We supply bench soldering equipment to builders of electronics assembly cells and to workshops that solder connectors, leads and other through-hole parts after the main board line. They need a twin-head, twin-table desktop soldering robot. An operator loads one table while the other station solders. Each station positions its iron in X, Y, Z and R, feeds its own solder wire and cleans its own tip. Either station must also run alone.

The robot stands open on a bench or inside the customer's guarded cell, in flux fumes and solder splashes, for two shifts a day. A technician with hand tools must be able to change tips, wire and fixtures. Each station connects to the customer's controls by serial port and switched inputs and outputs. An emergency stop must be within reach at either station. This is a middle-priced product: cost matters, but not at the expense of joint quality.

| Need | Target or limit |
|---|---|
| Yearly volume | 600 |
| Area each tip reaches at table height | 270 × 270 mm |
| Approach direction | any, through 360° |
| Room between table and raised tip | at least 80 mm |
| Load on each table | 5 kg |
| Added tool on each head | 3 kg |
| Solder reel at each station | up to 0.5 kg |
| Travel speed in X and Y | at least 700 mm/s |
| Repeatability at the tip | 0.05 mm |
| Tip temperature | up to 500 °C |
| Solder wire | 0.5 to 1.2 mm, at 40 mm/s |
| Mains | 230 V, 300 W |
| Compressed air | 0.5 MPa, 8 mm tube |
| Space, without plugs | 1,250 wide × 650 deep × 750 mm high |
| Mass | at most 80 kg |
| Electrical safety | IEC 61010-1 |

# The design

**Two stations on one frame**

The hard part of this brief is independence. Two stations have to share a bench, yet neither may wait for the other. Soldering itself needs little force, so the motors are sized by acceleration and weight.

I first consider a portal that travels over two fixed tables. Columns, beam, heads and tools come to about 31 kg. A motor giving 62 N accelerates that at 2 m/s², so it needs 120 mm to reach 700 mm/s, and both stations are tied to one Y motion. Two complete single robots would be independent, but they need four columns and two beams. I choose one fixed portal with two heads on it and a moving table under each. A table with its saddle weighs about 1.5 kg, or 6.5 kg loaded.

The table centres are 452 mm apart. Both heads share two rails on an 820 mm beam, and each keeps to its own half, so their belts lie end to end. X and Y travel 300 mm and Z travels 100 mm.

The columns are 24 × 85 mm aluminium. If both heads accelerate the same way, 124 N pushes the beam sideways. With their ends held, two columns 359 mm high give 2 × 12EI/h³ = 3,550 N/mm, or 0.035 mm of sway. Half the thickness would sway eight times as far.

**What each axis has to push**

A screw of 10 mm lead would turn at 4,200 rpm for 700 mm/s, too fast for an inexpensive stepper. A 20-tooth pulley of 3 mm pitch moves a belt 60 mm a turn, so 700 rpm is enough. All six linear axes therefore share one 1.2 N·m motor size, one pulley, one idler and one belt clamp. At the 9.55 mm pitch radius the motor holds 125 N, and I count on half of that, 62 N, when running.

- Y: 62 N / 6.5 kg = 9.5 m/s².
- X: a head with its carriage and added tool is about 10 kg, so 6 m/s². It reaches 700 mm/s in 41 mm.
- Z: slide and tool weigh 47 N. That leaves 15 N, or about 3 m/s². Z is the slow axis when fully loaded.
- R: a 0.42 N·m motor through 3:1 gives 1.26 N·m holding. Half of that turns a 3 kg tool standing 60 mm off the axis at 58 rad/s².

A belt-driven Z falls when power goes. Its motor carries a 1 N·m spring-applied brake, which holds 105 N against the 47 N.

Size 15 miniature rails guide all three directions. On X, I put 9 kg of head and tool at the R axis, 142 mm ahead of the rail seats. Over a rail spacing of 43 mm that is 88 × 142 / 43 = 290 N a rail, or 145 N a block. Accelerating at 6 m/s² adds 9 × 6 × 142 / 43 / 2 = 89 N, against a 4.61 kN rating. Polyurethane buffers stand 0.5 mm beyond each linear stroke.

**Keeping the tip on the joint**

The R bearings are 20.3 mm apart and the tip hangs 191 mm below their housing. A hundredth of a millimetre of play at the bearings becomes a tenth at the tip, twice the whole allowance. So the inner spacer is 0.1 mm shorter than the outer one, and tightening the locknut takes up the play. The spacers set the preload, not the fitter's arm.

The iron leans 25 to 45° on an arc arm centred on its tip, so changing the lean leaves the tip on the R axis. The iron floats 4 mm against a spring. That float also absorbs deck sag: 65 N on a 170 mm wide strip of the 8 mm deck, spanning 320 mm between ribs, gives 0.09 mm without counting the rails.

Bellows over the Y rails would catch hot solder and take up stroke when folded. A fixed steel cover is simpler. The saddle dips under its skirts and rises outside them to the table, with 2 mm between cover and table.

**Heat, wire and dross**

Each iron takes a bought 24 V, 150 W cartridge. It draws 6.3 A, so the heater cores are 0.75 mm²; about 3.2 m of core at 26 Ω/km loses 0.5 V. The 6 mm cable runs in a chain of 34 mm radius, 5.7 times its diameter, and has a lane of its own. The iron's lead unplugs at the feeder, so a worn one is changed without opening the chain.

A 16 mm wheel turning once a second feeds 50 mm/s. A sprung roller presses the wire with 14 N. The guide bores are 2.3 mm, but the delivery needle has to fit the wire: a 1 mm bore suits 0.6 to 0.8 mm, and each station comes with three more needles, bored 0.7, 1.2 and 1.4 mm for wire of 0.5, 1.0 and 1.2 mm.

The cleaner blows dross down into a drawer with a wet pad. In the model it stands beside the table, where the head can reach it without extra travel, but that costs more working area than the brief allows.

**Making 600 a year**

This volume carries simple extrusion dies but not casting or stamping tools. Beam, side members, saddles, X carriages and belt jaws are sawn from 6063 profiles, and only their seats, notches and holes are machined. The deck, columns, tables and head plates are milled 6061. Covers and panels are laser-cut and folded: steel on the base and beam, aluminium on the heads to save moving mass, and bare stainless around solder. Rails, motors, pulleys, drivers, supplies and temperature controllers are bought.

Assembly starts with side members, ribs and deck, then the Y units. The portal is built separately with rails and carriages and lowered onto the deck. One column's dowels enter round holes in the deck and the other's enter slots, so the portal is squared without forcing its span. Heads, panels, cleaners and the bottom pan follow. The electronics sit on a hatch that comes down for service, and the temperature controllers go on last.

**Against the brief**

- Volume: the processes suit 600 a year. Cost: not costed.
- Running alone: met as wired; each station has its own supply, board and drivers, and either board feeds the shared stop relay.
- Controls and stops: met as drawn; each station has a serial port, sockets for inputs and outputs, and a stop button on the front, 163 mm beside its table's centre line.
- Changes with hand tools: met; tips have a knurled nut, needles a clamp screw and tables an M4 grid.
- Two shifts in fumes and splashes: not shown; the life of belts, flexing cables and optical switches is to be tested.
- Area: missed at table height. The axes travel 300 × 300 mm, but the cleaner takes the outer 40 mm of X and leaves about 260 mm, less if the iron or its needle points toward it. A fixture that lifts the joints about 50 mm clears it. A 45° iron must clear their walls, 46 mm above the table, with 7 mm for its own thickness, and 14 mm is free beyond the 270 mm now. So the cleaners must stand at least 46 + 7 − 14 = 39 mm farther out, more for the needle, and the X travel, beam and base grow with them. Until the stations also stand farther apart, the inner limits for two irons at 45° take another (2 × 121 − 183) / 2 = 30 mm from each, plus the leads, and leave 230 mm at most.
- Approach: R turns 360°, but the target is missed at the edges of the area: beside the cleaner and the column, and between two steeply leaning irons that face each other, some directions are blocked. The stations must also stand 2 × 121 − 183 = 59 mm farther apart, plus the leads. With the cleaners that takes 59 + 2 × 39 = 137 mm of the 148 mm of spare width before leads and needles, so the temperature controllers must move in behind the columns; the final width is to be worked out.
- Room under the tip: met, 91 mm. The last 9 mm of Z lie below the bare table, so limits are taught with each fixture.
- Loads of 5 kg, 3 kg and a 0.5 kg reel: met for the X, Y and R drives and the X guides by the sums above. The Z drive, which has only 15 N to spare before friction, the other guides and the mounts are to be tested.
- Speed: 800 mm/s intended; motor torque at that speed is to be tested.
- Repeatability: to be tested, with homing after each loading. A full motor step is 0.3 mm, so 0.05 mm relies on microstepping and low friction.
- Tip temperature: the controller covers 500 °C; to be tested at the tip.
- Wire: met for size with the matching needle, and for speed at 50 mm/s.
- Mains: 230 V met, 300 W missed. Both heaters warming up with all drives running take up to 600 W, plus supply losses. Smaller heaters would cost joint quality, so I ask the buyer whether peaks may exceed 300 W.
- Air: the inlet takes the 8 mm tube; cleaning at 0.5 MPa is to be tested.
- Space: met as drawn, about 1,102 × 583 × 660 mm; still open with the wider layout and the guards.
- Mass: about 73 kg by estimate as drawn: base 27, portal 13, Y units 9, heads 12, temperature controllers 5, the rest 7. That is close to the limit, so it must be weighed; the guards and the wider layout must fit in the remaining 7 kg.
- IEC 61010-1: missed, because moving tables and hot irons are within the loader's reach. Each station needs a guard, closed toward the other station too, with a relay that stops only its own drives when opened; its panels and door are to be worked out with the wider layout. Each controller board is to park its hot iron at the cleaner during loading and home the axes afterwards; this isn't in the model yet, and the parked iron needs a shield, to be designed with the guard. Panels, pan, hatch and frame have earth connections; to be tested.

Some weak spots stay open. There are no encoders, so a stalled axis loses its place until it homes; stall detection is to be worked out before release. The emergency stop cuts the power to drives, Z brakes and air valves, so the brakes close. On their own switches alone the irons would stay hot, so it also drops a contactor in each station, which cuts the temperature controller's mains. The tips still cool slowly, and a contactor that welds shut leaves its iron on until the green switch is turned off, so a second one must be added in series, with both monitored. The belt clamp's set screw takes only 0.4 N·m, with threadlocker, because more would bend the clamp's lip; its grip at 125 N is to be tested. At a 45° lean the iron reaches 121 mm from the R axis, without its lead, and the tips can come within 183 mm of each other. Two irons facing inward would then meet, so the inner limits are taught too, at the steepest lean in use.

**Not yet in the model that follows**

- Guards, iron parking, stall detection and second contactors: these hold up release.
- Wider layout and moved temperature controllers: these do too.
- Mains peaks: release also waits for the buyer's answer.

design.py (build123d, millimetres) builds the pieces and their assembly, and ends with product, the parts list, where each made piece names the folder of its shop programs. Part 1 of 5:

FILE: design.py
"""Twin-head, twin-table desktop soldering robot: two stations of X, Y, Z and R, each with an iron and a wire feeder."""
import math
from collections import defaultdict
from contextlib import contextmanager

from build123d import *


RIGHT, LEFT, BACK, FORE, UP, DOWN = (1, 0, 0), (-1, 0, 0), (0, 1, 0), (0, -1, 0), (0, 0, 1), (0, 0, -1)
SIDES = (-1, 1)  # station 1 is the left one
CUT = Mode.SUBTRACT


def pair(half, middle=0):
    return middle - half, middle + half


def row(count, pitch, middle=0):
    return [middle + (k - (count - 1) / 2) * pitch for k in range(count)]


def grid(xs, ys, zs):
    """All points with these coordinates; each is one number or several."""
    xs, ys, zs = (v if isinstance(v, (list, tuple)) else [v] for v in (xs, ys, zs))
    return [(x, y, z) for x in xs for y in ys for z in zs]


def polar(radius, angle):
    return radius * math.cos(math.radians(angle)), radius * math.sin(math.radians(angle))


# ---- Screws and sheet; set screws, spring posts, buffers and the screws of idlers, rollers and pivots go in with threadlocker
PITCH = {3: 0.5, 4: 0.7, 5: 0.8, 6: 1, 8: 1.25}
CLEAR = {3: 3.4, 4: 4.5, 5: 5.5, 6: 6.6, 8: 9}
CAP_HEAD = {3: 5.5, 4: 7, 5: 8.5, 6: 10, 8: 13}  # ISO 4762
CAP_KEY = {3: 2.5, 4: 3, 5: 4, 6: 5, 8: 6}
LOW_KEY = {3: 2, 4: 2.5, 5: 3}  # ISO 7380 and ISO 10642
COUNTERBORE = {3: 6.2, 4: 7.8, 5: 9.5, 6: 11}
CLINCH = {3: (4.2, 6.3, 1.5), 4: (5.4, 7.9, 2)}  # shank, body, height
PANEL, THIN = 1.5, 1  # painted steel and bare stainless; each is bent at a radius of its thickness
LEAD_IN = 0.5  # chamfer at the mouth of a seat
EDGE_BREAK = 0.3  # of the cut edges that a hand meets
PLATE = 8  # deck, ribs, beam web, back plates and tables
DOWEL_D, DOWEL_FIT, DOWEL_DRILL, DOWEL_L, DOWEL_PROUD = 6, 6.03, 5.8, 10, 3  # pressed in H7 and sliding in F7; the short one's length, and what stands out of it
SEAT_DEPTH, SEAT_PLAY = 1, 0.12  # of a groove that locates a rail, a block or an arm; each is laid against one flank and screwed down

# ---- Base
FOOT_H, DECK_TOP, FRONT, REAR, SLOPE, BODY_X = 12, 107, -290, 270, 35, 434
FLOOR, DECK_UNDER, FRAME_X = FOOT_H + PANEL, DECK_TOP - PLATE, BODY_X - PANEL
CHEEK_T, CHEEK_LOW, CHEEK_SCREW_Y, CHEEK_SCREW_Z = 6, 37, row(3, 210, 20), 68
DECK_FRONT, LAP_END, STUD_Y, PANEL_SCREW_X, PANEL_FOOT = -253, -241, -247, row(4, 246), 20
MEMBER_W, MEMBER_WEB, MEMBER_FRONT, MEMBER_SCREW_X = 32, 4, -240, 414
DECK_SCREW_Y, PAN_SCREW_Y, FOOT_Y = (-228, -90, 60, 250), row(3, 105, -20), (-195, 240)
RIB_Y, RIB_SCREW_Z, RIB_WINDOW_X, RIB_WINDOW_Z, RIB_EARTH_Z = (-215, 105), (40, 72), row(6, 132), (32, 81), 70
BUTTON_X, STOP_X = row(5, 39, 264), 389
ROCKER_Z, GREEN_X, RED_X, ROCKER_CUT = 28, 321, 367, (27, 16)
SOCKET_Z, PENDANT_X, INPUT_X, INPUT_CUT = 31, 105, 401, (33, 8)
DSUB = {9: (18.5, 25), 25: (40.5, 47)}  # IEC 60807-3: width of the cut-out, pitch of the screws
DSUB_H = 11
REAR_Z, INLET_X, AIR_X, VALVE_X, PORT_X, OUTLET_X = 57, -85, 85, 150, 305, 368  # rear panel
INLET_CUT, OUTLET_CUT = (28, 32), (32.5, 25)  # IEC 60320: C14 with a fuse drawer, and sheet F
IEC_SCREWS, FAN_SCREWS, VALVE_SCREWS, PORT_Z, GRILLE_X = 40, 50, 24, pair(15, REAR_Z), row(7, 7)
EARTH_M, EARTH_Z, PAN_EARTH, HATCH_EARTH = 4, 85, (-30, 150), (270, STUD_Y)  # IEC 61010-1; the coat is masked round each stud
WASHER_T, TAG_T, NUT_T = 0.5, 0.8, 3.2
EARTH_STACK = WASHER_T + TAG_T + NUT_T
HARNESS_HOLE, AIR_HOLE, HARNESS_D, LEAD_HOLE_D = (416, 218), (421, -16), 22, 10

# ---- Electronics tray of both stations, with the places of the right one
HATCH_X, HATCH_Y, HATCH_Z = 397.5, (-269, 113), FOOT_H - PANEL
TRAY_X, TRAY_Y, TRAY_Z, TRAY_T = 390, (-200, 95), HATCH_Z + 8, 3
TRAY_TOP = TRAY_Z + TRAY_T
TRAY_POSTS = [(x, y) for x in (-300, 0, 300) for y in (-193, 88)]
BIG_DRIVER, SMALL_DRIVER = (118, 76, 34, 112), (86, 55, 21, 79)  # length, width, height, screw pitch
DRIVER_AT = {"Y": (160, 25), "Z": (253, 25), "X": (346, 25), "R": (172, -143), "feed": (100, -143)}
SUPPLY_AT, SUPPLY_SIZE, SUPPLY_SCREWS = (58, 10), (97, 159, 30), (77, 117)
RELAY_Y, RELAY_SCREWS, STRIP_Y, STRIP_SCREWS, COMMON_Y, COMMON_SCREWS = -165, 80, -100, 100, -133, 40
CONTACTOR_AT, CONTACTOR_SCREWS = (150, -67), 50  # cuts the iron's mains when the stop relay drops
BOARD_AT, BOARD_SIZE, BOARD_T, BOARD_LIFT = (302, -120), (160, 100), 1.6, 8
BOARD_HOLES = [(x, y) for x in row(3, 75) for y in pair(45)]
BOARD_PLUGS = {"feed": (-62, 42), "R": (-46, 42), "Y": (-30, 42), "Z": (-14, 42), "X": (14, 42), "Y home": (30, 42), "head": (52, 42),
               "power": (-64, -42), "stop": (-52, -42), "pendant": (-38, -42), "buttons": (-18, -42), "inputs": (52, -42),
               "valve": (-72, 22), "common": (-72, 6), "brake": (-72, -7), "serial": (-71, -22), "outputs": (70, 2)}

# ---- Parts that the six linear axes share
RAIL = {15: (10, 40, 4.5), 9: (6.5, 20, 3.5)}  # MGN15 and MGN9: height, hole pitch, counterbore depth
BLOCK = {15: (42, 32, 16, 4, 20, 25, 4), 9: (29, 20, 10, 2, 10, 15, 3)}  # length, width, top, underside, holes along and across, thread depth
BLOCK_L, BLOCK_W, BLOCK_H = BLOCK[15][:3]
MOTOR = {57: (56.4, 56, 47.14, 38.1, 8, 21), 42: (42.3, 40, 31, 22, 5, 24)}  # NEMA 23 and 17: side, length, hole square, pilot, shaft, its length
BELT_PITCH, PULLEY_TEETH, BELT_W, BELT_LAND, BELT_BACK = 3, 20, 15, 0.38, 0.82  # HTD 3M; land and back from the pitch line
PULLEY_R = PULLEY_TEETH * BELT_PITCH / math.tau
PULLEY_AT, BELT_AT, IDLER_SPAN, CLAMP_SPAN = 2.5, 19.25, (10.5, 24), (11.5, 30.5)  # heights over the motor's face
IDLER_SLOT, SLACK = (14, 8.2), 3  # the idler goes 2 outward to tighten the belt, and 8 inward to let it over the flanges
HUB_L, CLAMP_L, CLAMP_SCREWS = 7.5, 24, pair(7)
CLAMP_Y, CLAMP_SLOT, JAW_T, JAW_DIMPLE = (-4, 13.5), 5, 3.5, 0.5
JAW_BACK = PULLEY_R - BELT_LAND - JAW_T
BRAKE_D, BRAKE_L = 56, 32  # on the Z motors: 1 N m holds 105 N, against 47 N of slide and payload
# A buffer, struck on its end, stops its axis before anything else is met, and the blocks stay on their rails
BUFFER_D, BUFFER_H, BUFFER_STUD, BUFFER_LIFT, OVERRUN, RUN_OUT = 12, 14, 5.5, 20, 0.5, 6.5
STOP_GAP, STOP_BLOCK, STOP_FOOT, STOP_SCREWS = BUFFER_H + OVERRUN, (10, 12, 26), (28, 18), (14.5, 23)
SENSOR_SCREWS, SENSOR_FOOT, FLAG_SCREWS, FLAG_BLADE, FLAG_REACH = pair(9.5), 2, (0, 10), (-17.5, -8.5), 15.5
STROKE, Z_STROKE = 300, 100

# ---- Y unit: from the deck's top under the middle of the cover
Y_UNIT_X, TIP_Y, TABLE_Y = 226, 6, -17
COVER_W, COVER_Y, COVER_H, SKIRT_Z, COVER_SCREW_X, COVER_SCREW_Z = 106, (-240, 268), 29, 14, pair(41), 15
END_BLOCK, END_BLOCK_T, END_BLOCK_SCREWS = (96, 25), (25, 12), pair(25)  # the front one also carries a buffer
END_BLOCK_Y = (COVER_Y[0] + PANEL + END_BLOCK_T[0] / 2, COVER_Y[1] - PANEL - END_BLOCK_T[1] / 2)
TABLE_W, TABLE_L, SADDLE_L, SADDLE_TOP, BRIDGE_TOP, TABLE_SCREWS = 170, 120, 110, 31, 26, (pair(71), pair(40))
Y_RAIL_X, Y_BLOCKS, Y_MOTOR, Y_CENTRES = pair(30), pair(28), 216, 390
Y_RAIL_L = STROKE + Y_BLOCKS[1] - Y_BLOCKS[0] + BLOCK_L + 2 * RUN_OUT
Y_SEAT, Y_BUFFER_X, Y_BUFFERS = pair(BLOCK_W / 2, Y_RAIL_X[1]), -36, pair((STROKE + SADDLE_L) / 2 + STOP_GAP, TIP_Y)
Y_DATUM = (Y_RAIL_X[0] - (15 + DOWEL_D) / 2, pair(160, TIP_Y))  # two dowels that the reference rail is laid against
Y_SENSOR, Y_FLAG_X, Y_FLAG_Z = (42.5, 226), 54, 8.5
Y_LEAD = Y_SENSOR[1] + 20.5
LEAD_HOLES = grid(pair(AIR_HOLE[0]), AIR_HOLE[1], DECK_TOP) + grid(pair(Y_UNIT_X, Y_SENSOR[0]), Y_LEAD, DECK_TOP)  # air tubes and switch leads

# ---- Portal; the beam's sizes run from the middle between its rail seats
COLUMN_X, COLUMN_Y, PORTAL_TOP = (410, BODY_X), (115, 200), 510
COLUMN_MID = sum(COLUMN_X) / 2
COLUMN_BOLT_X, COLUMN_BOLT_Y, COLUMN_DOWEL_Y, COLUMN_DOWEL_DEPTH = 420, (124, 148, 167, 191), (136, 179), 9
CLIP_X, CLIP_Z, CLIP_REACH = 416, (170, 400), 15
BEAM_Y, BEAM_Z = 148, 466
BEAM_HALF, BEAM_LOW, BEAM_TOP, LIP_T = COLUMN_X[0], -36, PORTAL_TOP - BEAM_Z, 5
BEAM_FRONT, BEAM_BACK = (y - BEAM_Y for y in COLUMN_Y)
GROOVE_H, GROOVE_DEPTH, BEAM_WALL = 28, 24, 4  # leaves 3 round the flanges, for a belt of 2.4 over its teeth
BEAM_PORTS = [(5.5, -30.5), (26.5, -30.5), (5.5, 37.5), (45.5, 37.5)]
X_RAIL_Z, X_BLOCKS, X_MOTOR, X_CENTRES = pair((GROOVE_H + 15) / 2), pair(21.5, 3), 375, 360
X_DATUM = X_RAIL_Z[1] + 15 / 2  # the shoulder that the upper rail is laid against
X_MOTOR_FACE = GROOVE_DEPTH + PLATE
CARRIAGE_X, HEAD_OFFSET, X_CLAMP, TONGUE, HEAD_SCREW, HEAD_DOWEL = (-36, 45), 40, -7, (32, 38), 38, 17
TONGUE_END, CARRIAGE_PAD, CARRIAGE_NOTCH, CENTRE_STOP_W, CENTRE_STOP_SCREWS = HEAD_OFFSET - 45, (-29, 28.5), (-31, 16), 12, (-21, -9)
X_INNER = CENTRE_STOP_W / 2 + STOP_GAP - CARRIAGE_NOTCH[0] + HEAD_OFFSET
X_OUTER, X_BUFFER = X_INNER + STROKE - HEAD_OFFSET + CARRIAGE_X[1], (-23, X_RAIL_Z[1])
X_RAIL_L, X_FLAG = 2 * (X_OUTER + RUN_OUT), (420, 123.5)
BEAM_COVER_H, BEAM_COVER_SCREWS = 62, (428, pair(20))
HEAD_X = {-1: 141, 1: 123}
Z_DOWN = {-1: 12, 1: 42}
CHAIN_Y, CHAIN_Z, CHAIN_R, CHAIN_H, CHAIN_W, CHAIN_LOOP, CHAIN_END = 176, 554, 34, 14, 45, 45, 350
CHAIN_PITCH = 2 * CHAIN_R * math.sin(math.pi / 8)
CHAIN_SCREWS, CHAIN_ANCHORS, CHAIN_TOW = pair(7), [-(k + 0.5) * CHAIN_PITCH for k in (0, 1)], 20
CHAIN_WALL, SEPARATOR_T, LANE_PITCH = 2.2, 1, 6.4  # each cable has a lane of its own
SEPARATOR_Y = row(5, LANE_PITCH)
OUTER_LANE = (SEPARATOR_Y[-1] + SEPARATOR_T / 2 + CHAIN_W / 2 - CHAIN_WALL) / 2  # either takes the heater's cable, so one chain serves both heads

# ---- Head: from the back plate's front face, at the cover's lower edge
HEAD_Y, HEAD_Z, HEAD_W, HEAD_H, HEAD_DEPTH, HEAD_BEND, HEAD_SHEET = 93, 406, 98, 252, 115, 10, 1.2
HEAD_HALF, HEAD_TOP = HEAD_W / 2 - HEAD_SHEET, HEAD_H - PANEL
HOOD_Y, HOOD_Z, HEAD_COVER_SCREWS, CAP_SCREWS = 101, 192, (40, 228), pair(25)
Z_RAIL_X, Z_RAIL_MID, Z_BELT_X, Z_MOTOR, Z_CENTRES = -14, 111, 17, 221, 157.5
Z_SENSOR, X_SENSOR, HEAD_HOLE = (-31, 212.5), (19, PORTAL_TOP - HEAD_Z + THIN / 2), (38, 178)
Z_DATUM, JUNCTION_AT, JUNCTION_SCREWS = (Z_RAIL_X - (15 + DOWEL_D) / 2, pair(60, Z_RAIL_MID)), (-25, 236), pair(18)
SHELF_Z, SHELF_SCREWS = CHAIN_Z + CHAIN_R - CHAIN_H / 2 - HEAD_Z, (pair(19), 160)
WING_X, WING_Z, WING_T, WING_SCREWS = (50, 130), (66, 216), 5, (38, (128, 152))
SPINDLE_AT, SPINDLE_D, SPINDLE_L, SPINDLE_RISE = (107, 201), 10, 86, 9
POST_D, POST_STUD, POST_NECK, POST_SHORT, POST_MID, HOOK_NECK, POST_HEAD = 6, 5.2, 1.2, 9, 14.8, 3.2, 4.5

# ---- Z slide and R unit: from the R axis at the housing's underside
Z_HOME, R_OUT = 22, HEAD_Y - TIP_Y  # at home the iron's boot swings 16.7 under the cover; its lead needs 15.7 at most to turn over
SLIDE_BACK, SLIDE_T, SLIDE_TOP, Z_BLOCKS, Z_CLAMP, Z_FLAG = R_OUT - BLOCK_H, 12, 182, pair(22, 139), 170, 176
SLIDE_FRONT, SLIDE_EDGE = SLIDE_BACK - SLIDE_T, Z_RAIL_X - BLOCK_W / 2 - 0.5
SLIDE_MID = SLIDE_BACK - SLIDE_T / 2
Z_RAIL_L = Z_STROKE + Z_BLOCKS[1] - Z_BLOCKS[0] + BLOCK_L + 2 * RUN_OUT
SLIDE_FOOT, Z_BUFFER_X, Z_LUG = 33, -40, (121, 132)  # the lug runs between the two buffers
Z_BUFFERS = (Z_HOME - Z_STROKE + Z_LUG[0] - STOP_GAP, Z_HOME + Z_LUG[1] + STOP_GAP)
HOUSING_W, HOUSING_FRONT, HOUSING_H, HOUSING_SCREWS, HOUSING_SINK = 72, -20, 30, (pair(27), 9), 40
R_BEARING, R_SEATS, RETAINER_SCREWS = (15, 28, 7), (3, 23.3), (pair(12.5), pair(13.5))  # 6902
R_STACK = R_SEATS[1] + R_BEARING[2]  # 0.3 proud of the housing, so that the retainer clamps the outer rings
R_PRELOAD = 0.1  # the inner rings stand this much closer than the outer ones, which takes up the bearings' play
R_SPACERS = {"outer": (R_BEARING[1] - 4, R_BEARING[1] - 0.1), "inner": (R_BEARING[0] + 0.1, 18)}
R_SHAFT_D, R_SHAFT_END, R_PILOT, R_FLAT, R_KEY_FLAT, R_SENSOR_X = 12, -60, 3, 5, 5.5, 24.5
R_FLAG_Z, R_FLAG_T, R_FLAG_HUB, R_FLAG_SCREW, R_VANE, R_VANE_H = 43, 2, (20, 5), -2.2, (23.5, 25), 7
R_BELT_PITCH, R_TEETH, R_CENTRES, R_BELT_W, R_BELT_LAND = 2, (20, 60), 36.8, 6, 0.25  # GT2, 158 long
R_PULLEY_Z, R_POST_H, R_PLATE_T, R_POSTS = R_FLAG_Z + R_FLAG_T, 35, 4, (pair(29), pair(13))

# ---- Feeder: from the motor's axis on the outer face of its plate
FEEDER_AT, FEEDER_W, FEEDER_Y, FEEDER_Z, FEEDER_T, LID_SEAM = (112, -27, 116), 54, (-45, 35), (-48, 41), 6, -30
LATCH_X, KEEPER_SCREWS, LATCH_SCREWS = -37, (pair(4.5), -14), (pair(7.5), -38)
LID_TABS, TRAY_SCREW_Y, MOTOR_WAY, HEATER_WAY = (-46, -14), pair(22, -5), (-40, 0), (-30, 29)
FEEDER_SCREW_Z = (-38, 0, 22)  # the X home flag passes between the heads of the lower two
IRON_SOCKET, IRON_SOCKET_SCREWS, IRON_PLUG = (-20, -33, -16), (pair(5, -33), -6), (12, 43)  # the iron plugs in under the lid
WHEEL_D, WIRE_X, ROLLER = 16, 8, (5, 16, 5)  # the roller is a 625 bearing
WIRE_Y, ROLLER_Y = -WHEEL_D / 2 - 0.4, -(WHEEL_D + ROLLER[1]) / 2
LEVER_Y, PIVOT_Z, TAIL_Z, LEVER_X, LEVER_W, LEVER_SWING, ANCHOR_Y = -24, -20, 31, (0.5, 5.8), 10, 7, 24  # the nip opens 2.5, for wire to 1.5
LEVER_RELIEF = (LEVER_X[1] - LEVER_X[0]) / 2 - 0.8
LEVER_STOP = Vector(0, LEVER_Y, PIVOT_Z) + Vector(0, -(LEVER_W + CAP_HEAD[4]) / 2, 32).rotate(Axis.X, LEVER_SWING)
LEVER_TAB = (38, 8)  # reaches ahead of the plate; 12 N of a thumb open the nip
GUIDE_Z, GUIDE_H, GUIDE_T, GUIDE_SCREWS, NOZZLE_D, WIRE_SENSOR_Z = (22, -30), 16, 8, (1, 8.5), 5, 37.5
INLET_NOZZLE, OUTLET_NOZZLE = (19, 2), (27, 15, 12)  # shank, head, socket
NOZZLE_BORE, NOZZLE_FUNNEL = 2.3, 3.8  # wire of 0.3 to 1.5 that lies on the wheel passes straight through
TUBE_D, TUBE_CLAMP_D, TUBE_SCREW, TUBE_BITE = 4, 10, 4.5, 0.2  # the PTFE feed tube, 4 x 2.5, is held by a set screw at each end

# ---- Iron mount, from the tip; the iron's own sizes run along its leaning axis
TIP_DROP, LEAN = 191, 25
MOUNT_X, MOUNT_Y, MOUNT_Z, SLIT = (-42, 16), (-11, 18), (TIP_DROP + R_SHAFT_END + R_PILOT, 158), 1.5
PINCH_SCREWS, HANGER_SCREWS, HANGER_HALF = (10.5, (140, 152)), ((-24, -13), 7), 31
ARC_R, ARC_W, ARC_T, ARC_LOCKS, ARC_SWING = 118, 24, 8, (89, 84), 20  # the iron can be set from 25 to 45 degrees
ARC_GUIDE, ARC_GROOVE, ARM_SINK, ARM_THREAD = 8, SEAT_DEPTH + 0.2, 2, 8
HOLDER_MID, HOLDER_L, HOLDER_Y, HOLDER_SCREWS, CUSHION = 110, 36, (-7, 17), ((17, 33), pair(10)), 4
CARRIER_MID, CARRIER_Y, ARM_SCREWS = HOLDER_MID + CUSHION / 2, (27, 37), pair(6)
HOLDER_SPARES, CARRIER_SPARES = (pair(5, 25), pair(3.5)), (-25, -31)  # spare threads, for a fume nozzle or a camera
CUSHION_SPRING, CUSHION_POCKET = (-20, 10), 14
HANDLE_D, HANDLE_Z, SLEEVE_D, SLEEVE_Z, LOCK_Z, HEATER_D, HEATER_Z, TIP_COLLAR = 20, (72, 158), 10, (41, 97), 79, 5, (19, 114), 38
SLEEVE_BORE, LOCK_GROOVE, CONTACT_D, CONTACT_TOP, CONTACT_SCREW_Z, CORD_GRIP_Z, BOOT_L = 7.5, (9, 4), 8.6, 119, 108, 152, 10
IRON_LEAD_D = 5.5
BOOT_D, BOOT_BITE = 7.5, 0.45  # the boot's shank in the handle's bore, and how far the set screw presses it in
ROD_AT, ROD_D, ROD_L, NEEDLE_ANGLE, NEEDLE_GRIP, NEEDLE_D, NEEDLE_Z = (26, 9), 5, 90, 54, 60, 4, (7, 82)
NEEDLE_BORE, NEEDLE_FUNNEL = 1, 3  # for wire of 0.6 to 0.8; three more needles, bored 0.7, 1.2 and 1.4 for wire of 0.5, 1.0 and 1.2, come loose with each station
KNUCKLE_X, KNUCKLE_Z = polar(NEEDLE_GRIP, NEEDLE_ANGLE)

# ---- Tip cleaners and temperature controllers
CLEANER_X, CLEANER_W, CLEANER_Y, CLEANER_H, CLEANER_SILL = 398, 44, (-6, 104), 85, 50
CLEANER_STUDS, CLEANER_LID_SCREWS, JET_AT, CLEANER_KNOB_Z = (-8, (8, 84)), ((54, 92), 77), (3, 74), 18
JET_NECK, JET_L, JET_BEND, JET_ROLL = 6, 9, 48, 7  # it blows down and rearward, past the tip into the drawer
DRAWER_HALF, DRAWER_Y, DRAWER_Z, DRAWER_SIDE = CLEANER_W / 2 - PANEL - 0.3, (CLEANER_Y[0], CLEANER_Y[1] - PANEL), 2 * PANEL, 28
STATION_X, STATION_W, STATION_FRONT, STATION_Z = 499, 104, 105, (68, 326)
STATION_H, STATION_DEPTH = STATION_Z[1] - STATION_Z[0], COLUMN_Y[1] - STATION_FRONT
STATION_SCREW_X, STATION_SCREW_Z, STATION_BRACKET_T = pair(30), (210, 300), 4


# ======== Features, used inside BuildPart

def block(xs, ys, zs, mode=Mode.ADD):
    with Locations(tuple(sum(span) / 2 for span in (xs, ys, zs))):
        Box(*(abs(b - a) for a, b in (xs, ys, zs)), mode=mode)


def outline(corners):
    """A sketch through corners (u, v), or (u, v, radius) where they are round."""
    with BuildSketch() as sketch:
        area = sum(a[0] * b[1] - a[1] * b[0] for a, b in zip(corners, corners[1:] + corners[:1]))
        Polygon(*[c[:2] for c in corners[::1 if area > 0 else -1]], align=None)
        for u, v, radius in (c for c in corners if len(c) == 3 and c[2]):
            fillet(sketch.vertices().sort_by_distance((u, v, 0))[0], radius)
    return sketch.sketch


def oblong(us, vs, radius=0):
    return [(us[0], vs[0], radius), (us[1], vs[0], radius), (us[1], vs[1], radius), (us[0], vs[1], radius)]


def symmetric(half):
    """An outline from its half on the side of positive u."""
    return half + [(-u, *rest) for u, *rest in half[::-1]]


def prism(axis, corners, span, mode=Mode.ADD):
    """Extrudes an outline over a span of x, y or z; its corners have the other two coordinates."""
    low, high = sorted(span)
    plane = {"x": Plane.YZ.offset(low), "y": Plane.XZ.offset(-high), "z": Plane.XY.offset(low)}[axis]
    extrude(plane * outline(corners), high - low, dir=plane.z_dir, mode=mode)


def folded(axis, path, span, t=PANEL, radius=None):
    """Bent sheet. The path is one face of it, and the metal lies to the path's left."""
    radius, points = radius or t, [Vector(p) for p in path]
    ways = [(b - a).normalized() for a, b in zip(points, points[1:])]
    near, far = [], []
    for p, a, b in zip(points, ways[:1] + ways, ways + ways[-1:]):
        turn = a.cross(b).Z
        q = p + Vector(UP).cross(a + b) * (t / (1 + a.dot(b)))
        radii = (0, 0) if abs(turn) < 1e-9 else (radius + t, radius) if turn > 0 else (radius, radius + t)
        near.append((p.X, p.Y, radii[0]))
        far.append((q.X, q.Y, radii[1]))
    prism(axis, near + far[::-1], span)


def turned(profile):
    """Revolves corners (diameter, z) about z."""
    revolve(Plane.XZ * outline([(d / 2, *rest) for d, *rest in profile]), Axis.Z)


def on(way, points):
    return Locations(*[Plane(p, z_dir=way) for p in points])


def bosses(way, points, d, height):
    with on(way, points):
        Cylinder(d / 2, height, align=(Align.CENTER, Align.CENTER, Align.MIN))


def holes(way, points, d, depth):
    """Holes into the face that looks this way."""
    with on(way, points):
        Cylinder(d / 2, depth, align=(Align.CENTER, Align.CENTER, Align.MAX), mode=CUT)


def tapped(way, points, m, depth):
    """Blind threads, drilled three pitches deeper."""
    holes(way, points, m, depth)
    holes(way, points, round(m - PITCH[m], 1), depth + 3 * PITCH[m])


def dowelled(way, points, depth):
    """Blind H7 holes, drilled deeper than they are reamed."""
    holes(way, points, DOWEL_D, depth)
    holes(way, points, DOWEL_DRILL, depth + 0.6)


def funnel(mouth, bore):
    """The depth of a 60 degree funnel."""
    return (mouth - bore) / 2 / math.tan(math.radians(30))


def counterbored(way, points, m, sink, depth):
    holes(way, points, CLEAR[m], depth)
    holes(way, points, COUNTERBORE[m], sink)


def countersunk(way, points, m, depth):
    holes(way, points, CLEAR[m], depth)
    with on(way, points):
        Cone(m / 2, 1.12 * m, 0.62 * m, align=(Align.CENTER, Align.CENTER, Align.MAX), mode=CUT)  # ISO 10642


def lead_in(way, points, d):
    with on(way, points):
        Cone(d / 2, d / 2 + LEAD_IN, LEAD_IN, align=(Align.CENTER, Align.CENTER, Align.MAX), mode=CUT)


def slots(way, points, along, length, width, depth):
    """Slots with round ends, the length between their centres."""
    with BuildSketch(*[Plane(p, along, way) for p in points]) as sketch:
        SlotCenterToCenter(length, width)
    extrude(sketch.sketch, depth, dir=-Vector(way), mode=CUT)


def hexagon(flats, span, mode=Mode.ADD):
    prism("z", [polar(flats / math.sqrt(3), a) for a in range(0, 360, 60)], span, mode)


def rail_holes(length, middle=0, size=15):
    return row(int((length - 10) // RAIL[size][1]) + 1, RAIL[size][1], middle)


def block_holes(along, across, size=15):
    """Where the screws of rail blocks lie: along the rails, and across them."""
    return [[v for middle in middles for v in pair(pitch / 2, middle)] for middles, pitch in zip((along, across), BLOCK[size][4:6])]


def motor_holes(size, middle=0):
    return pair(MOTOR[size][2] / 2, middle)


def arc_locks(x):
    return [(x, *polar(ARC_R, angle)) for angle in ARC_LOCKS]


SLOPE_WAY, SLOPE_Y, SLOPE_Z = (0, *polar(1, 135)), FRONT + SLOPE / 2, DECK_TOP - SLOPE / 2
PANEL_SCREW_Y = (FRONT + PANEL_FOOT - 8, REAR - PANEL_FOOT + 8)
PILOT_57, PILOT_42 = MOTOR[57][3] + 0.1, MOTOR[42][3] + 0.1


# ======== Base

def make_side_member(side=1):
    tip, web = FRAME_X - MEMBER_W, FRAME_X - MEMBER_WEB
    with BuildPart() as member:
        prism("y", [(tip, FLOOR), (FRAME_X, FLOOR, 2), (FRAME_X, DECK_UNDER), (tip, DECK_UNDER), (tip, DECK_UNDER - PLATE),
                    (web, DECK_UNDER - PLATE, 0.5), (web, FLOOR + PLATE, 0.5), (tip, FLOOR + PLATE)], (MEMBER_FRONT, REAR - PANEL))
        holes(UP, grid(MEMBER_SCREW_X, DECK_SCREW_Y, DECK_UNDER), 5, PLATE)
        holes(UP, grid(COLUMN_BOLT_X, COLUMN_BOLT_Y, DECK_UNDER), CLEAR[8], PLATE)
        holes(UP, [(*AIR_HOLE, DECK_UNDER)], LEAD_HOLE_D + 4, PLATE)  # these two clear the deck's grommets
        holes(UP, [(*HARNESS_HOLE, DECK_UNDER)], HARNESS_D + 2, PLATE)
        holes(DOWN, grid(COLUMN_BOLT_X, COLUMN_BOLT_Y, FLOOR), 14, PLATE)  # way in for the column bolts
        holes(DOWN, grid(MEMBER_SCREW_X, PAN_SCREW_Y, FLOOR), 4, PLATE)
        holes(DOWN, grid(MEMBER_SCREW_X, FOOT_Y, FLOOR), 8, PLATE)
        holes(RIGHT, grid(FRAME_X, CHEEK_SCREW_Y, CHEEK_SCREW_Z), 4, MEMBER_WEB)
        countersunk(RIGHT, grid(FRAME_X, RIB_Y, RIB_SCREW_Z), 4, MEMBER_WEB)
        if side < 0:
            mirror(about=Plane.YZ, mode=Mode.REPLACE)
    return member.part


def make_cross_rib():
    end, notch, step = FRAME_X - MEMBER_WEB, FRAME_X - MEMBER_W - 7, PLATE + 1
    with BuildPart() as rib:
        prism("y", symmetric([(notch, FLOOR), (notch, FLOOR + step, 6.5), (end, FLOOR + step), (end, DECK_UNDER - step),
                              (notch, DECK_UNDER - step, 6.5), (notch, DECK_UNDER)]), pair(PLATE / 2))
        for x in RIB_WINDOW_X:  # ways for cables and cooling air
            prism("y", oblong(pair(56, x), RIB_WINDOW_Z, 8), pair(PLATE), CUT)
        for side in SIDES:
            tapped((side, 0, 0), grid(side * end, 0, RIB_SCREW_Z), 4, 9)
        tapped(UP, grid(pair(Y_UNIT_X), 0, DECK_UNDER), 4, 9)
        tapped(DOWN, grid(PANEL_SCREW_X, 0, FLOOR), 4, 9)
        holes(FORE, [(0, -PLATE / 2, RIB_EARTH_Z)], EARTH_M, PLATE)
    return rib.part


def make_deck():
    top = DECK_TOP
    with BuildPart() as deck:
        block(pair(BODY_X), (DECK_FRONT, REAR - PANEL), (DECK_UNDER, top))
        block(pair(BODY_X), (DECK_FRONT, LAP_END), (top - PANEL, top), CUT)  # the front panel lies flush in this rebate
        holes(UP, grid(PANEL_SCREW_X, STUD_Y, top), CLEAR[3], PLATE)
        countersunk(UP, grid(pair(MEMBER_SCREW_X), DECK_SCREW_Y, top), 5, PLATE)
        countersunk(UP, grid(pair(Y_UNIT_X), RIB_Y, top), 4, PLATE)
        holes(UP, grid(pair(COLUMN_BOLT_X), COLUMN_BOLT_Y, top), CLEAR[8], PLATE)
        holes(UP, LEAD_HOLES, LEAD_HOLE_D, PLATE)
        holes(UP, grid(-COLUMN_BOLT_X, COLUMN_DOWEL_Y, top), DOWEL_FIT, PLATE)
        slots(UP, grid(COLUMN_BOLT_X, COLUMN_DOWEL_Y, top), RIGHT, 2, DOWEL_FIT, PLATE)  # these square the portal and leave its span free
        holes(UP, grid(pair(HARNESS_HOLE[0]), HARNESS_HOLE[1], top), HARNESS_D, PLATE)
        holes(UP, grid(pair(CLEANER_X + CLEANER_STUDS[0]), CLEANER_STUDS[1], top), CLEAR[4], PLATE)
        for x in pair(Y_UNIT_X):
            holes(UP, grid([x + r for r in Y_RAIL_X], rail_holes(Y_RAIL_L, TIP_Y), top) + grid(x + Y_SENSOR[0], [Y_SENSOR[1] + v for v in SENSOR_SCREWS], top), 3, PLATE)
            holes(UP, grid(motor_holes(57, x), motor_holes(57, Y_MOTOR), top) + grid(x + Y_BUFFER_X, [Y_BUFFERS[1] + v for v in STOP_SCREWS], top)
                  + grid([x + v for v in END_BLOCK_SCREWS], END_BLOCK_Y, top), 4, PLATE)
            holes(UP, grid(x + Y_DATUM[0], Y_DATUM[1], top), DOWEL_D, PLATE)
            holes(UP, [(x, Y_MOTOR, top)], PILOT_57, PLATE)
            slots(UP, [(x, Y_MOTOR - Y_CENTRES + SLACK, top)], BACK, *IDLER_SLOT, PLATE)
        tapped(BACK, grid(PANEL_SCREW_X, REAR - PANEL, top - PLATE / 2), 4, 8)
    return deck.part


def side_outline(low, inset=0.0):
    """The base as seen from the side, from a height upward."""
    return [(FRONT + inset, low), (REAR - inset, low), (REAR - inset, DECK_TOP - inset), (FRONT + SLOPE + inset, DECK_TOP - inset),
            (FRONT + inset, DECK_TOP - SLOPE - inset)]


def make_bottom_pan():
    rim = DECK_UNDER - 0.5
    with BuildPart() as pan:
        folded("y", [(-BODY_X, rim), (-BODY_X, FOOT_H), (BODY_X, FOOT_H), (BODY_X, rim)], (FRONT, REAR))
        prism("x", side_outline(0, 2), pair(BODY_X + 1), Mode.INTERSECT)
        holes(DOWN, grid(pair(MEMBER_SCREW_X), PAN_SCREW_Y, FOOT_H) + grid(PANEL_SCREW_X, RIB_Y + PANEL_SCREW_Y, FOOT_H), CLEAR[4], PANEL)
        holes(DOWN, grid(pair(MEMBER_SCREW_X), FOOT_Y, FOOT_H), CLEAR[8], PANEL)
        holes(DOWN, grid([x for unit in pair(Y_UNIT_X) for x in motor_holes(57, unit)], motor_holes(57, Y_MOTOR), FOOT_H), CLEAR[8], PANEL)  # to the Y motors' screws
        holes(RIGHT, grid(BODY_X, CHEEK_SCREW_Y, CHEEK_SCREW_Z), CLEAR[5], 2 * BODY_X)
        prism("z", oblong(pair(HATCH_X - 3.5), (TRAY_Y[0] - 2, TRAY_Y[1] + 2), 5), (0, FLOOR), CUT)  # for the electronics
        prism("z", oblong(pair(TRAY_X), pair(16, STUD_Y), 5), (0, FLOOR), CUT)  # for the buttons and the front panel's nuts
        holes(DOWN, [(*PAN_EARTH, FOOT_H)], EARTH_M, PANEL)
    return pan.part


def make_service_hatch():  # comes down with the electronics on it
    with BuildPart() as hatch:
        prism("z", oblong(pair(HATCH_X), HATCH_Y, 5), (0, PANEL))
        holes(DOWN, grid(PANEL_SCREW_X, RIB_Y, 0), CLEAR[4], PANEL)
        holes(DOWN, [(*p, 0) for p in TRAY_POSTS], 7.1, PANEL)
        slots(DOWN, grid(row(30, 16), STUD_Y, 0), BACK, 26, 4, PANEL)  # cooling air comes in here
        holes(DOWN, [(*HATCH_EARTH, 0)], EARTH_M, PANEL)
    return hatch.part


def panel_window(x, z, size, y):
    block(pair(size[0] / 2, x), pair(2 * PANEL, y), pair(size[1] / 2, z), CUT)


def dsub_window(ways, x, z, way, y):
    width, pitch = DSUB[ways]
    panel_window(x, z, (width, DSUB_H), y)
    holes(way, grid(pair(pitch / 2, x), y, z), 3.1, PANEL)


def make_front_panel():
    with BuildPart() as panel:
        folded("x", [(LAP_END - 0.3, DECK_TOP), (FRONT + SLOPE, DECK_TOP), (FRONT, DECK_TOP - SLOPE), (FRONT, FLOOR), (FRONT + PANEL_FOOT, FLOOR)], pair(BODY_X))
        for side in SIDES:
            block(pair(4, side * BODY_X), pair(PANEL_FOOT, FRONT), (0, FLOOR + 2 * PANEL), CUT)  # clears the pan's bend
            holes(SLOPE_WAY, grid([side * x for x in BUTTON_X], SLOPE_Y, SLOPE_Z), 16.2, PANEL)
            holes(SLOPE_WAY, [(side * STOP_X, SLOPE_Y, SLOPE_Z)], 22.3, PANEL)  # IEC 60947-5-1
            for x in (GREEN_X, RED_X):
                panel_window(side * x, ROCKER_Z, ROCKER_CUT, FRONT)
            panel_window(side * INPUT_X, SOCKET_Z, INPUT_CUT, FRONT)
            dsub_window(9, side * PENDANT_X, SOCKET_Z, FORE, FRONT)
        holes(UP, grid(PANEL_SCREW_X, STUD_Y, DECK_TOP), 3, PANEL)
        holes(DOWN, grid(PANEL_SCREW_X, PANEL_SCREW_Y[0], FLOOR), CLINCH[4][0], PANEL)
        holes(DOWN, [(0, PANEL_SCREW_Y[0], FLOOR)], EARTH_M, PANEL)  # earth stud
    return panel.part


def make_rear_panel():
    with BuildPart() as panel:
        folded("x", [(REAR - PANEL_FOOT, FLOOR), (REAR, FLOOR), (REAR, DECK_TOP)], pair(BODY_X))
        for side in SIDES:
            block(pair(MEMBER_W + 3, side * BODY_X), pair(PANEL_FOOT, REAR), (0, FLOOR + 2 * PANEL), CUT)  # clears the side member
            for ways, z in zip((25, 9), PORT_Z):
                dsub_window(ways, side * PORT_X, z, BACK, REAR)
            holes(BACK, grid(side * VALVE_X, REAR, pair(VALVE_SCREWS / 2, REAR_Z)), CLEAR[3], PANEL)
        for x in (INLET_X, *pair(OUTLET_X)):  # IEC 60320 flange sockets
            panel_window(x, REAR_Z, INLET_CUT if x == INLET_X else OUTLET_CUT, REAR)
            holes(BACK, grid(pair(IEC_SCREWS / 2, x), REAR, REAR_Z), CLEAR[3], PANEL)
        slots(BACK, grid(GRILLE_X, REAR, REAR_Z), UP, 38, 5, PANEL)  # fan grille
        holes(BACK, grid(pair(FAN_SCREWS / 2), REAR, pair(FAN_SCREWS / 2, REAR_Z)) + grid(PANEL_SCREW_X, REAR, DECK_TOP - PLATE / 2), CLEAR[4], PANEL)
        holes(BACK, [(AIR_X, REAR, REAR_Z)], 16.2, PANEL)
        holes(BACK, [(INLET_X, REAR, EARTH_Z)], EARTH_M, PANEL)
        holes(DOWN, grid(PANEL_SCREW_X, PANEL_SCREW_Y[1], FLOOR), CLINCH[4][0], PANEL)
    return panel.part


def make_cheek():
    with BuildPart() as cheek:
        prism("x", [(*p, 3) for p in side_outline(CHEEK_LOW)], pair(CHEEK_T / 2))
        holes(RIGHT, grid(CHEEK_T / 2, CHEEK_SCREW_Y, CHEEK_SCREW_Z), CLEAR[4], CHEEK_T)
    return cheek.part


def driver_size(axis):
    return BIG_DRIVER if axis in ("X", "Y", "Z") else SMALL_DRIVER


def make_electronics_tray():
    with BuildPart() as tray:
        prism("z", oblong(pair(TRAY_X), TRAY_Y, 5), (0, TRAY_T))
        holes(DOWN, [(*p, 0) for p in TRAY_POSTS], CLEAR[4], TRAY_T)
        for axis, (x, y) in DRIVER_AT.items():
            holes(DOWN, grid(pair(x), pair(driver_size(axis)[3] / 2, y), 0), 3, TRAY_T)
        for side in SIDES:
            holes(DOWN, grid(pair(SUPPLY_SCREWS[0] / 2, side * SUPPLY_AT[0]), pair(SUPPLY_SCREWS[1] / 2, SUPPLY_AT[1]), 0), CLEAR[3], TRAY_T)
            holes(DOWN, [(side * BOARD_AT[0] + x, BOARD_AT[1] + y, 0) for x, y in BOARD_HOLES], 3, TRAY_T)
            holes(DOWN, grid(pair(CONTACTOR_SCREWS / 2, side * CONTACTOR_AT[0]), CONTACTOR_AT[1], 0), 3, TRAY_T)
        holes(DOWN, grid(pair(RELAY_SCREWS / 2), RELAY_Y, 0) + grid(pair(STRIP_SCREWS / 2), STRIP_Y, 0) + grid(pair(COMMON_SCREWS / 2), COMMON_Y, 0), 3, TRAY_T)
    return tray.part


def make_controller_board():
    with BuildPart() as board:
        with BuildSketch():
            Rectangle(*BOARD_SIZE)
            with Locations(*BOARD_HOLES):
                Circle(1.6, mode=CUT)
        extrude(amount=BOARD_T)
    return board.part


# ======== Pieces of all linear axes

def make_belt_clamp():  # its set screw drives the jaw into the belt's teeth, and the belt against the lip
    back = PULLEY_R + BELT_BACK
    with BuildPart() as clamp:
        block(pair(CLAMP_L / 2), CLAMP_Y, CLAMP_SPAN)
        block(pair(CLAMP_L), (back - CLAMP_SLOT, back), (CLAMP_SPAN[0], CLAMP_SPAN[0] + BELT_W + 0.5), CUT)
        holes(FORE, [(0, CLAMP_Y[0], BELT_AT)], 4, JAW_BACK - CLAMP_Y[0])  # the set screw takes 0.4 N m and threadlocker: more would bend the lip
        tapped(UP, grid(CLAMP_SCREWS, 0, CLAMP_SPAN[1]), 3, 9)
    return clamp.part


def make_belt_jaw():  # eight teeth of HTD 3M; the set screw's point seats in its dimple
    with BuildPart() as jaw:
        block(pair(CLAMP_L / 2), (0, JAW_T), pair(BELT_W / 2))
        holes(UP, grid(row(8, BELT_PITCH), JAW_T - 0.4, BELT_W / 2), 1.7, BELT_W)
        holes(FORE, [(0, 0, 0)], 3.1, 3 * JAW_DIMPLE)
        lead_in(FORE, [(0, 0, 0)], 3.1)
    return jaw.part


def make_stop_block():  # carries a buffer of Y or Z
    length, width, height = STOP_BLOCK
    with BuildPart() as stop:
        block((0, length), pair(width / 2), (0, height))
        block((0, STOP_FOOT[0]), pair(width / 2), (0, STOP_FOOT[1]))
        holes(DOWN, grid(STOP_SCREWS, 0, 0), CLEAR[4], height)
        tapped(LEFT, [(0, 0, BUFFER_LIFT)], 4, BUFFER_STUD + 0.5)
    return stop.part


def make_tension_block():  # a T-nut: slid along its slot to tighten the belt, then clamped by the idler's screw
    with BuildPart() as nut:
        prism("z", oblong(pair(10), pair(8), 2), (-4, 0))
        with BuildSketch():
            SlotCenterToCenter(4, IDLER_SLOT[1] - 0.2)
        extrude(amount=PLATE - 1)
        Hole(2.5)
    return nut.part


def make_idler_spacer():
    height = IDLER_SPAN[0] - PLATE
    with BuildPart() as spacer:
        turned([(5.2, 0), (14, 0), (14, 1.5), (8, 1.5), (8, height), (5.2, height)])
    return spacer.part


def make_home_flag():  # for X and Z
    tip, heel = FLAG_BLADE
    with BuildPart() as flag:
        prism("z", [(tip, -3.5, 1), (13.5, -3.5, 1), (13.5, 3.5, 1), (heel, 3.5, 1), (heel, FLAG_REACH, 1), (tip, FLAG_REACH, 1)], pair(THIN / 2))
        holes(UP, grid(FLAG_SCREWS, 0, THIN / 2), CLEAR[3], THIN)
    return flag.part


def make_spring_post(reach):  # the spring's hook lies in the neck
    with BuildPart() as post:
        turned([(0, -POST_STUD), (4, -POST_STUD), (4, -POST_NECK), (3, -POST_NECK), (3, 0), (POST_D, 0), (POST_D, reach - 1), (HOOK_NECK, reach - 1),
                (HOOK_NECK, reach + 1), (POST_HEAD, reach + 1), (POST_HEAD, reach + 3), (0, reach + 3)])
        holes(RIGHT, [(POST_D / 2, 0, reach - 4)], 2, POST_D)  # for a tommy bar
    return post.part


def make_spring(outer, wire, length):
    with BuildPart() as spring:
        turned(oblong((outer - 2 * wire, outer), (0, length)))
    return spring.part


# Outer diameter, wire and fitted length. The lever's spring, measured inside its hooks, pulls 5.5 N: 14 N at the nip
LEVER_SPRING = (6, 0.7, ANCHOR_Y - LEVER_Y + HOOK_NECK)
IRON_SPRING = (6, 0.6, CUSHION_POCKET + CUSHION)


# ======== Y units

def make_saddle():
    roof, half, inner, outer = CLAMP_SPAN[1] - PLATE, TABLE_W / 2, Y_SEAT[0], Y_SEAT[1] + 0.5
    with BuildPart() as saddle:  # the wings dip under the cover's skirts and rise to the table
        prism("y", symmetric([(inner, roof, 1), (inner, BLOCK_H), (outer, BLOCK_H), (outer, 2), (half, 2, 1), (half, SADDLE_TOP), (57, SADDLE_TOP),
                              (57, SKIRT_Z - 2, 1), (50.5, SKIRT_Z - 2, 1), (50.5, BRIDGE_TOP, 1)]), pair(SADDLE_L / 2))
        along, across = block_holes(Y_BLOCKS, Y_RAIL_X)
        counterbored(UP, grid(across, along, BRIDGE_TOP), 3, 3.5, BRIDGE_TOP - BLOCK_H)
        countersunk(UP, grid(0, CLAMP_SCREWS, BRIDGE_TOP), 3, BRIDGE_TOP - roof)
        tapped(UP, grid(*TABLE_SCREWS, SADDLE_TOP), 5, 11)
        dowelled(UP, grid(TABLE_SCREWS[0], 0, SADDLE_TOP), DOWEL_L - DOWEL_PROUD)
        tapped(BACK, grid([Y_FLAG_X + v for v in FLAG_SCREWS], SADDLE_L / 2, Y_FLAG_Z), 3, 6)
    return saddle.part


def make_table():
    with BuildPart() as table:
        with BuildSketch():
            RectangleRounded(TABLE_W, TABLE_L, 3)
        extrude(amount=PLATE)
        counterbored(UP, grid(*TABLE_SCREWS, PLATE), 5, 5.2, PLATE)
        with GridLocations(25, 25, 5, 5):  # M4 grid for the fixture
            Hole(2)
        holes(UP, grid(TABLE_SCREWS[0], 0, PLATE), DOWEL_FIT, PLATE)  # for the saddle's dowels from below and the fixture's from above
    return table.part


def make_y_cover():
    half, (front, rear), bend = COVER_W / 2, COVER_Y, 2 * PANEL
    with BuildPart() as cover:
        folded("y", [(half, SKIRT_Z), (half, COVER_H), (-half, COVER_H), (-half, SKIRT_Z)], (front + bend, rear - bend))
        folded("x", [(rear, 2.5), (rear, COVER_H), (front, COVER_H), (front, 2.5)], pair(half - bend))
        holes(FORE, grid(COVER_SCREW_X, front, COVER_SCREW_Z), CLEAR[4], rear - front)
    return cover.part


def make_cover_block(front=False):
    (width, height), thick = END_BLOCK, END_BLOCK_T[0 if front else 1]
    with BuildPart() as end:
        block(pair(width / 2), pair(thick / 2), (0, height))
        counterbored(UP, grid(END_BLOCK_SCREWS, 0, height), 4, 7, height)
        if front:
            tapped(FORE, grid(COVER_SCREW_X, -thick / 2, COVER_SCREW_Z), 4, 8)
            tapped(BACK, [(Y_BUFFER_X, thick / 2, BUFFER_LIFT)], 4, BUFFER_STUD + 0.5)
        else:
            holes(FORE, grid(COVER_SCREW_X, -thick / 2, COVER_SCREW_Z), 4, thick)
    return end.part


def make_y_flag():
    blade = Y_SENSOR[0] - THIN / 2 - Y_FLAG_X
    with BuildPart() as flag:
        folded("z", [(blade, 17), (blade, 0), (14, 0)], pair(3.5), THIN)
        holes(FORE, grid(FLAG_SCREWS, 0, 0), CLEAR[3], THIN)
    return flag.part

# ======== Portal

def make_column(side=1):
    seat, buffer = X_OUTER + STOP_GAP, (BEAM_Y + X_BUFFER[0], BEAM_Z + X_BUFFER[1])
    with BuildPart() as column:
        block(COLUMN_X, COLUMN_Y, (DECK_TOP, PORTAL_TOP))
        tapped(DOWN, grid(COLUMN_BOLT_X, COLUMN_BOLT_Y, DECK_TOP), 8, 16)
        dowelled(DOWN, grid(COLUMN_BOLT_X, COLUMN_DOWEL_Y, DECK_TOP), COLUMN_DOWEL_DEPTH)
        holes(LEFT, [(BEAM_HALF, *buffer)], BUFFER_D + 2, seat - BEAM_HALF)
        tapped(LEFT, [(seat, *buffer)], 4, BUFFER_STUD + 0.5)
        counterbored(RIGHT, [(BODY_X, BEAM_Y + y, BEAM_Z + z) for y, z in BEAM_PORTS], 6, 6.5, BODY_X - BEAM_HALF)
        tapped(FORE, grid(BEAM_COVER_SCREWS[0], COLUMN_Y[0], [BEAM_Z + z for z in BEAM_COVER_SCREWS[1]]), 3, 6)
        tapped(BACK, grid(COLUMN_MID, COLUMN_Y[1], STATION_SCREW_Z) + grid(CLIP_X, COLUMN_Y[1], CLIP_Z), 4, 8)
        tapped(UP, grid([X_FLAG[0] + v for v in FLAG_SCREWS], X_FLAG[1], PORTAL_TOP), 3, 6)
        if side < 0:
            mirror(about=Plane.YZ, mode=Mode.REPLACE)
    return column.part


def beam_section():
    """The extrusion: two boxes behind the rail seats, the belt groove between them, a box at the back and the top lip."""
    groove, under_lip, floor = GROOVE_H / 2, BEAM_TOP - LIP_T, BEAM_LOW + BEAM_WALL
    with BuildSketch() as voids:
        add(outline(oblong((PLATE, GROOVE_DEPTH), (groove + BEAM_WALL, under_lip), 1)))
        add(outline(oblong((PLATE, GROOVE_DEPTH), (floor, -groove - BEAM_WALL), 1)))
        add(outline(oblong((X_MOTOR_FACE, BEAM_BACK - BEAM_WALL), (floor, under_lip), 1)))
        with Locations(*BEAM_PORTS):
            Circle(5.4, mode=CUT)
    with BuildSketch() as section:
        add(outline([(0, BEAM_LOW), (BEAM_BACK, BEAM_LOW, 1), (BEAM_BACK, BEAM_TOP, 1), (BEAM_FRONT, BEAM_TOP, 1), (BEAM_FRONT, under_lip, 1),
                     (0, under_lip), (0, X_DATUM + 3), (-2, X_DATUM + 3), (-2, X_DATUM), (0, X_DATUM),
                     (0, groove), (GROOVE_DEPTH, groove), (GROOVE_DEPTH, -groove), (0, -groove)]))
        add(voids.sketch, mode=CUT)
        with Locations(*BEAM_PORTS):
            Circle(2.5, mode=CUT)  # screw ports at the core size of M6
    return section.sketch


def make_beam():
    with BuildPart() as beam:
        extrude(Plane.YZ * beam_section(), BEAM_HALF, both=True)
        holes(FORE, grid(rail_holes(X_RAIL_L), 0, X_RAIL_Z), 3, PLATE)
        for x, height in ((-X_MOTOR, 59), (0, 24), (X_MOTOR, 59)):  # windows for the motors and the tension blocks
            prism("y", oblong(pair(30.5, x), pair(height / 2), 5.5), (BEAM_BACK - BEAM_WALL, BEAM_BACK), CUT)
        for side in SIDES:
            holes(BACK, [(side * X_MOTOR, X_MOTOR_FACE, 0)], PILOT_57, 2)
            holes(BACK, [(side * X_MOTOR, X_MOTOR_FACE, 0)], 25, PLATE)
            holes(BACK, grid(motor_holes(57, side * X_MOTOR), X_MOTOR_FACE, motor_holes(57)), 4, PLATE)
            slots(BACK, [(side * (X_MOTOR - X_CENTRES + SLACK), X_MOTOR_FACE, 0)], RIGHT, *IDLER_SLOT, PLATE)
            holes((side, 0, 0), [(side * BEAM_HALF, *p) for p in BEAM_PORTS], 6, 15)
        countersunk(UP, grid(0, CENTRE_STOP_SCREWS, BEAM_TOP), 4, LIP_T)
        tapped(UP, grid([x for v in CHAIN_ANCHORS for x in pair(CHAIN_END + v)], CHAIN_Y - BEAM_Y, BEAM_TOP), 3, 7)
    return beam.part


def make_beam_cover():  # unscrewed and drawn 7 forward, it slides out sideways behind the heads
    face, half = BEAM_FRONT - PANEL, BEAM_COVER_H / 2
    with BuildPart() as cover:
        folded("x", [(face + 8, half), (face, half), (face, -half), (face + 8, -half)], pair(BEAM_HALF - 1))
        prism("y", oblong(pair(BODY_X), pair(half - 2 * PANEL), 1), (face, BEAM_FRONT))
        holes(FORE, grid(pair(BEAM_COVER_SCREWS[0]), face, BEAM_COVER_SCREWS[1]), CLEAR[3], PANEL)
    return cover.part


def make_x_carriage():  # its two tongues reach round the beam cover, and the ends of its pad meet the buffers
    seat, rib, nose = -BLOCK_H, X_MOTOR_FACE - CLAMP_SPAN[1], HEAD_Y + PLATE - BEAM_Y
    face, neck, (pad, pad_half), (notch, notch_w) = seat - PLATE, BEAM_FRONT - 1.5, CARRIAGE_PAD, CARRIAGE_NOTCH
    half = [(rib, 4), (seat, 4), (seat, TONGUE[1]), (neck, TONGUE[1]), (neck, BEAM_TOP), (nose, BEAM_TOP), (nose, TONGUE[0]), (face, TONGUE[0]),
            (face, pad_half), (pad, pad_half)]
    with BuildPart() as carriage:
        prism("x", half + [(y, -z) for y, z in half[::-1]], CARRIAGE_X)
        block((CARRIAGE_X[0], TONGUE_END), (nose, pad), pair(BEAM_TOP), CUT)  # the tongues end behind the head
        for z in X_RAIL_Z:
            block((CARRIAGE_X[0], notch), (pad, seat), pair(notch_w / 2, z), CUT)
        along, across = block_holes(X_BLOCKS, X_RAIL_Z)
        counterbored(FORE, grid(along, nose, across), 3, face + 3.5 - nose, seat - nose)
        counterbored(FORE, grid([X_CLAMP + v for v in CLAMP_SCREWS], pad, 0), 3, face + 3.5 - pad, rib - pad)
        tapped(FORE, grid((HEAD_OFFSET - HEAD_SCREW, HEAD_OFFSET), nose, pair(TONGUE[1])), 4, 8)
        dowelled(FORE, grid(HEAD_OFFSET - HEAD_DOWEL, nose, pair(TONGUE[1])), DOWEL_L / 2)
    return carriage.part


def make_centre_stop():  # hangs under the beam's lip and carries a buffer toward each carriage
    top, (front, back), low = BEAM_TOP - LIP_T, pair(BUFFER_D / 2, X_BUFFER[0]), X_BUFFER[1] - BUFFER_D / 2
    with BuildPart() as stop:
        prism("x", [(front, low), (back + 1, low), (back + 1, top - PLATE, 3.5), (-3, top - PLATE), (-3, top), (front + 3, top), (front + 3, 28, 3.5), (front, 25)],
              pair(CENTRE_STOP_W / 2))
        holes(RIGHT, [(CENTRE_STOP_W / 2, *X_BUFFER)], 4, CENTRE_STOP_W)
        tapped(UP, [(0, CENTRE_STOP_SCREWS[0], top)], 4, PLATE)
        holes(UP, [(0, CENTRE_STOP_SCREWS[1], top)], 4, PLATE)
    return stop.part


def make_controller_bracket():
    with BuildPart() as bracket:
        prism("y", oblong((COLUMN_X[0] + 2 - STATION_X, 42), (STATION_SCREW_Z[0] - 20, STATION_SCREW_Z[1] + 20), 4), pair(STATION_BRACKET_T / 2))
        holes(BACK, grid((COLUMN_MID - STATION_X, *STATION_SCREW_X), STATION_BRACKET_T / 2, STATION_SCREW_Z), CLEAR[4], STATION_BRACKET_T)
    return bracket.part


# ======== Heads

def make_back_plate():  # drilled to serve on either side
    with BuildPart() as plate:
        block(pair(HEAD_HALF), (0, PLATE), (0, HEAD_TOP))
        counterbored(FORE, grid(row(3, HEAD_SCREW), 0, pair(TONGUE[1], BEAM_Z - HEAD_Z)), 4, 4.5, PLATE)
        holes(FORE, [(Z_BELT_X, 0, Z_MOTOR)], PILOT_57, PLATE)
        slots(FORE, [(Z_BELT_X, 0, Z_MOTOR - Z_CENTRES + SLACK)], UP, *IDLER_SLOT, PLATE)
        holes(FORE, [(HEAD_HOLE[0], 0, HEAD_HOLE[1])], 12, PLATE)
        for way, y in ((FORE, 0), (BACK, PLATE)):
            lead_in(way, [(HEAD_HOLE[0], y, HEAD_HOLE[1])], 12)
        holes(FORE, grid(pair(HEAD_OFFSET), 0, BEAM_Z - HEAD_Z), CLEAR[6], PLATE)  # way in to the X belt clamp's screw
        holes(FORE, grid(Z_RAIL_X, 0, rail_holes(Z_RAIL_L, Z_RAIL_MID)) + grid(Z_SENSOR[0], 0, [Z_SENSOR[1] + v for v in SENSOR_SCREWS])
              + grid([x + v for x in pair(X_SENSOR[0]) for v in SENSOR_SCREWS], 0, X_SENSOR[1]) + grid([JUNCTION_AT[0] + v for v in JUNCTION_SCREWS], 0, JUNCTION_AT[1]), 3, PLATE)
        holes(FORE, grid(Z_DATUM[0], 0, Z_DATUM[1]), DOWEL_D, PLATE)
        holes(FORE, grid(pair(HEAD_DOWEL), 0, pair(TONGUE[1], BEAM_Z - HEAD_Z)), DOWEL_FIT, PLATE)
        holes(FORE, grid(motor_holes(57, Z_BELT_X), 0, motor_holes(57, Z_MOTOR)) + grid(Z_BUFFER_X, 0, [z + s * v for s, z in zip(SIDES, Z_BUFFERS) for v in STOP_SCREWS])
              + grid(SHELF_SCREWS[0], 0, SHELF_SCREWS[1]) + grid(pair(WING_SCREWS[0]), 0, WING_SCREWS[1]), 4, PLATE)
        for side in SIDES:
            tapped((side, 0, 0), grid(side * HEAD_HALF, PLATE / 2, HEAD_COVER_SCREWS), 3, 6)
        tapped(UP, grid(CAP_SCREWS, PLATE / 2, HEAD_TOP), 3, 6)
    return plate.part


def make_head_cover():
    half = HEAD_W / 2
    with BuildPart() as cover:
        folded("z", [(-half, PLATE - 0.3), (-half, -HEAD_DEPTH), (half, -HEAD_DEPTH), (half, PLATE - 0.3)], (0, HEAD_TOP), HEAD_SHEET, HEAD_BEND)
        holes(RIGHT, grid(half, PLATE / 2, HEAD_COVER_SCREWS), CLEAR[3], HEAD_W)
    return cover.part
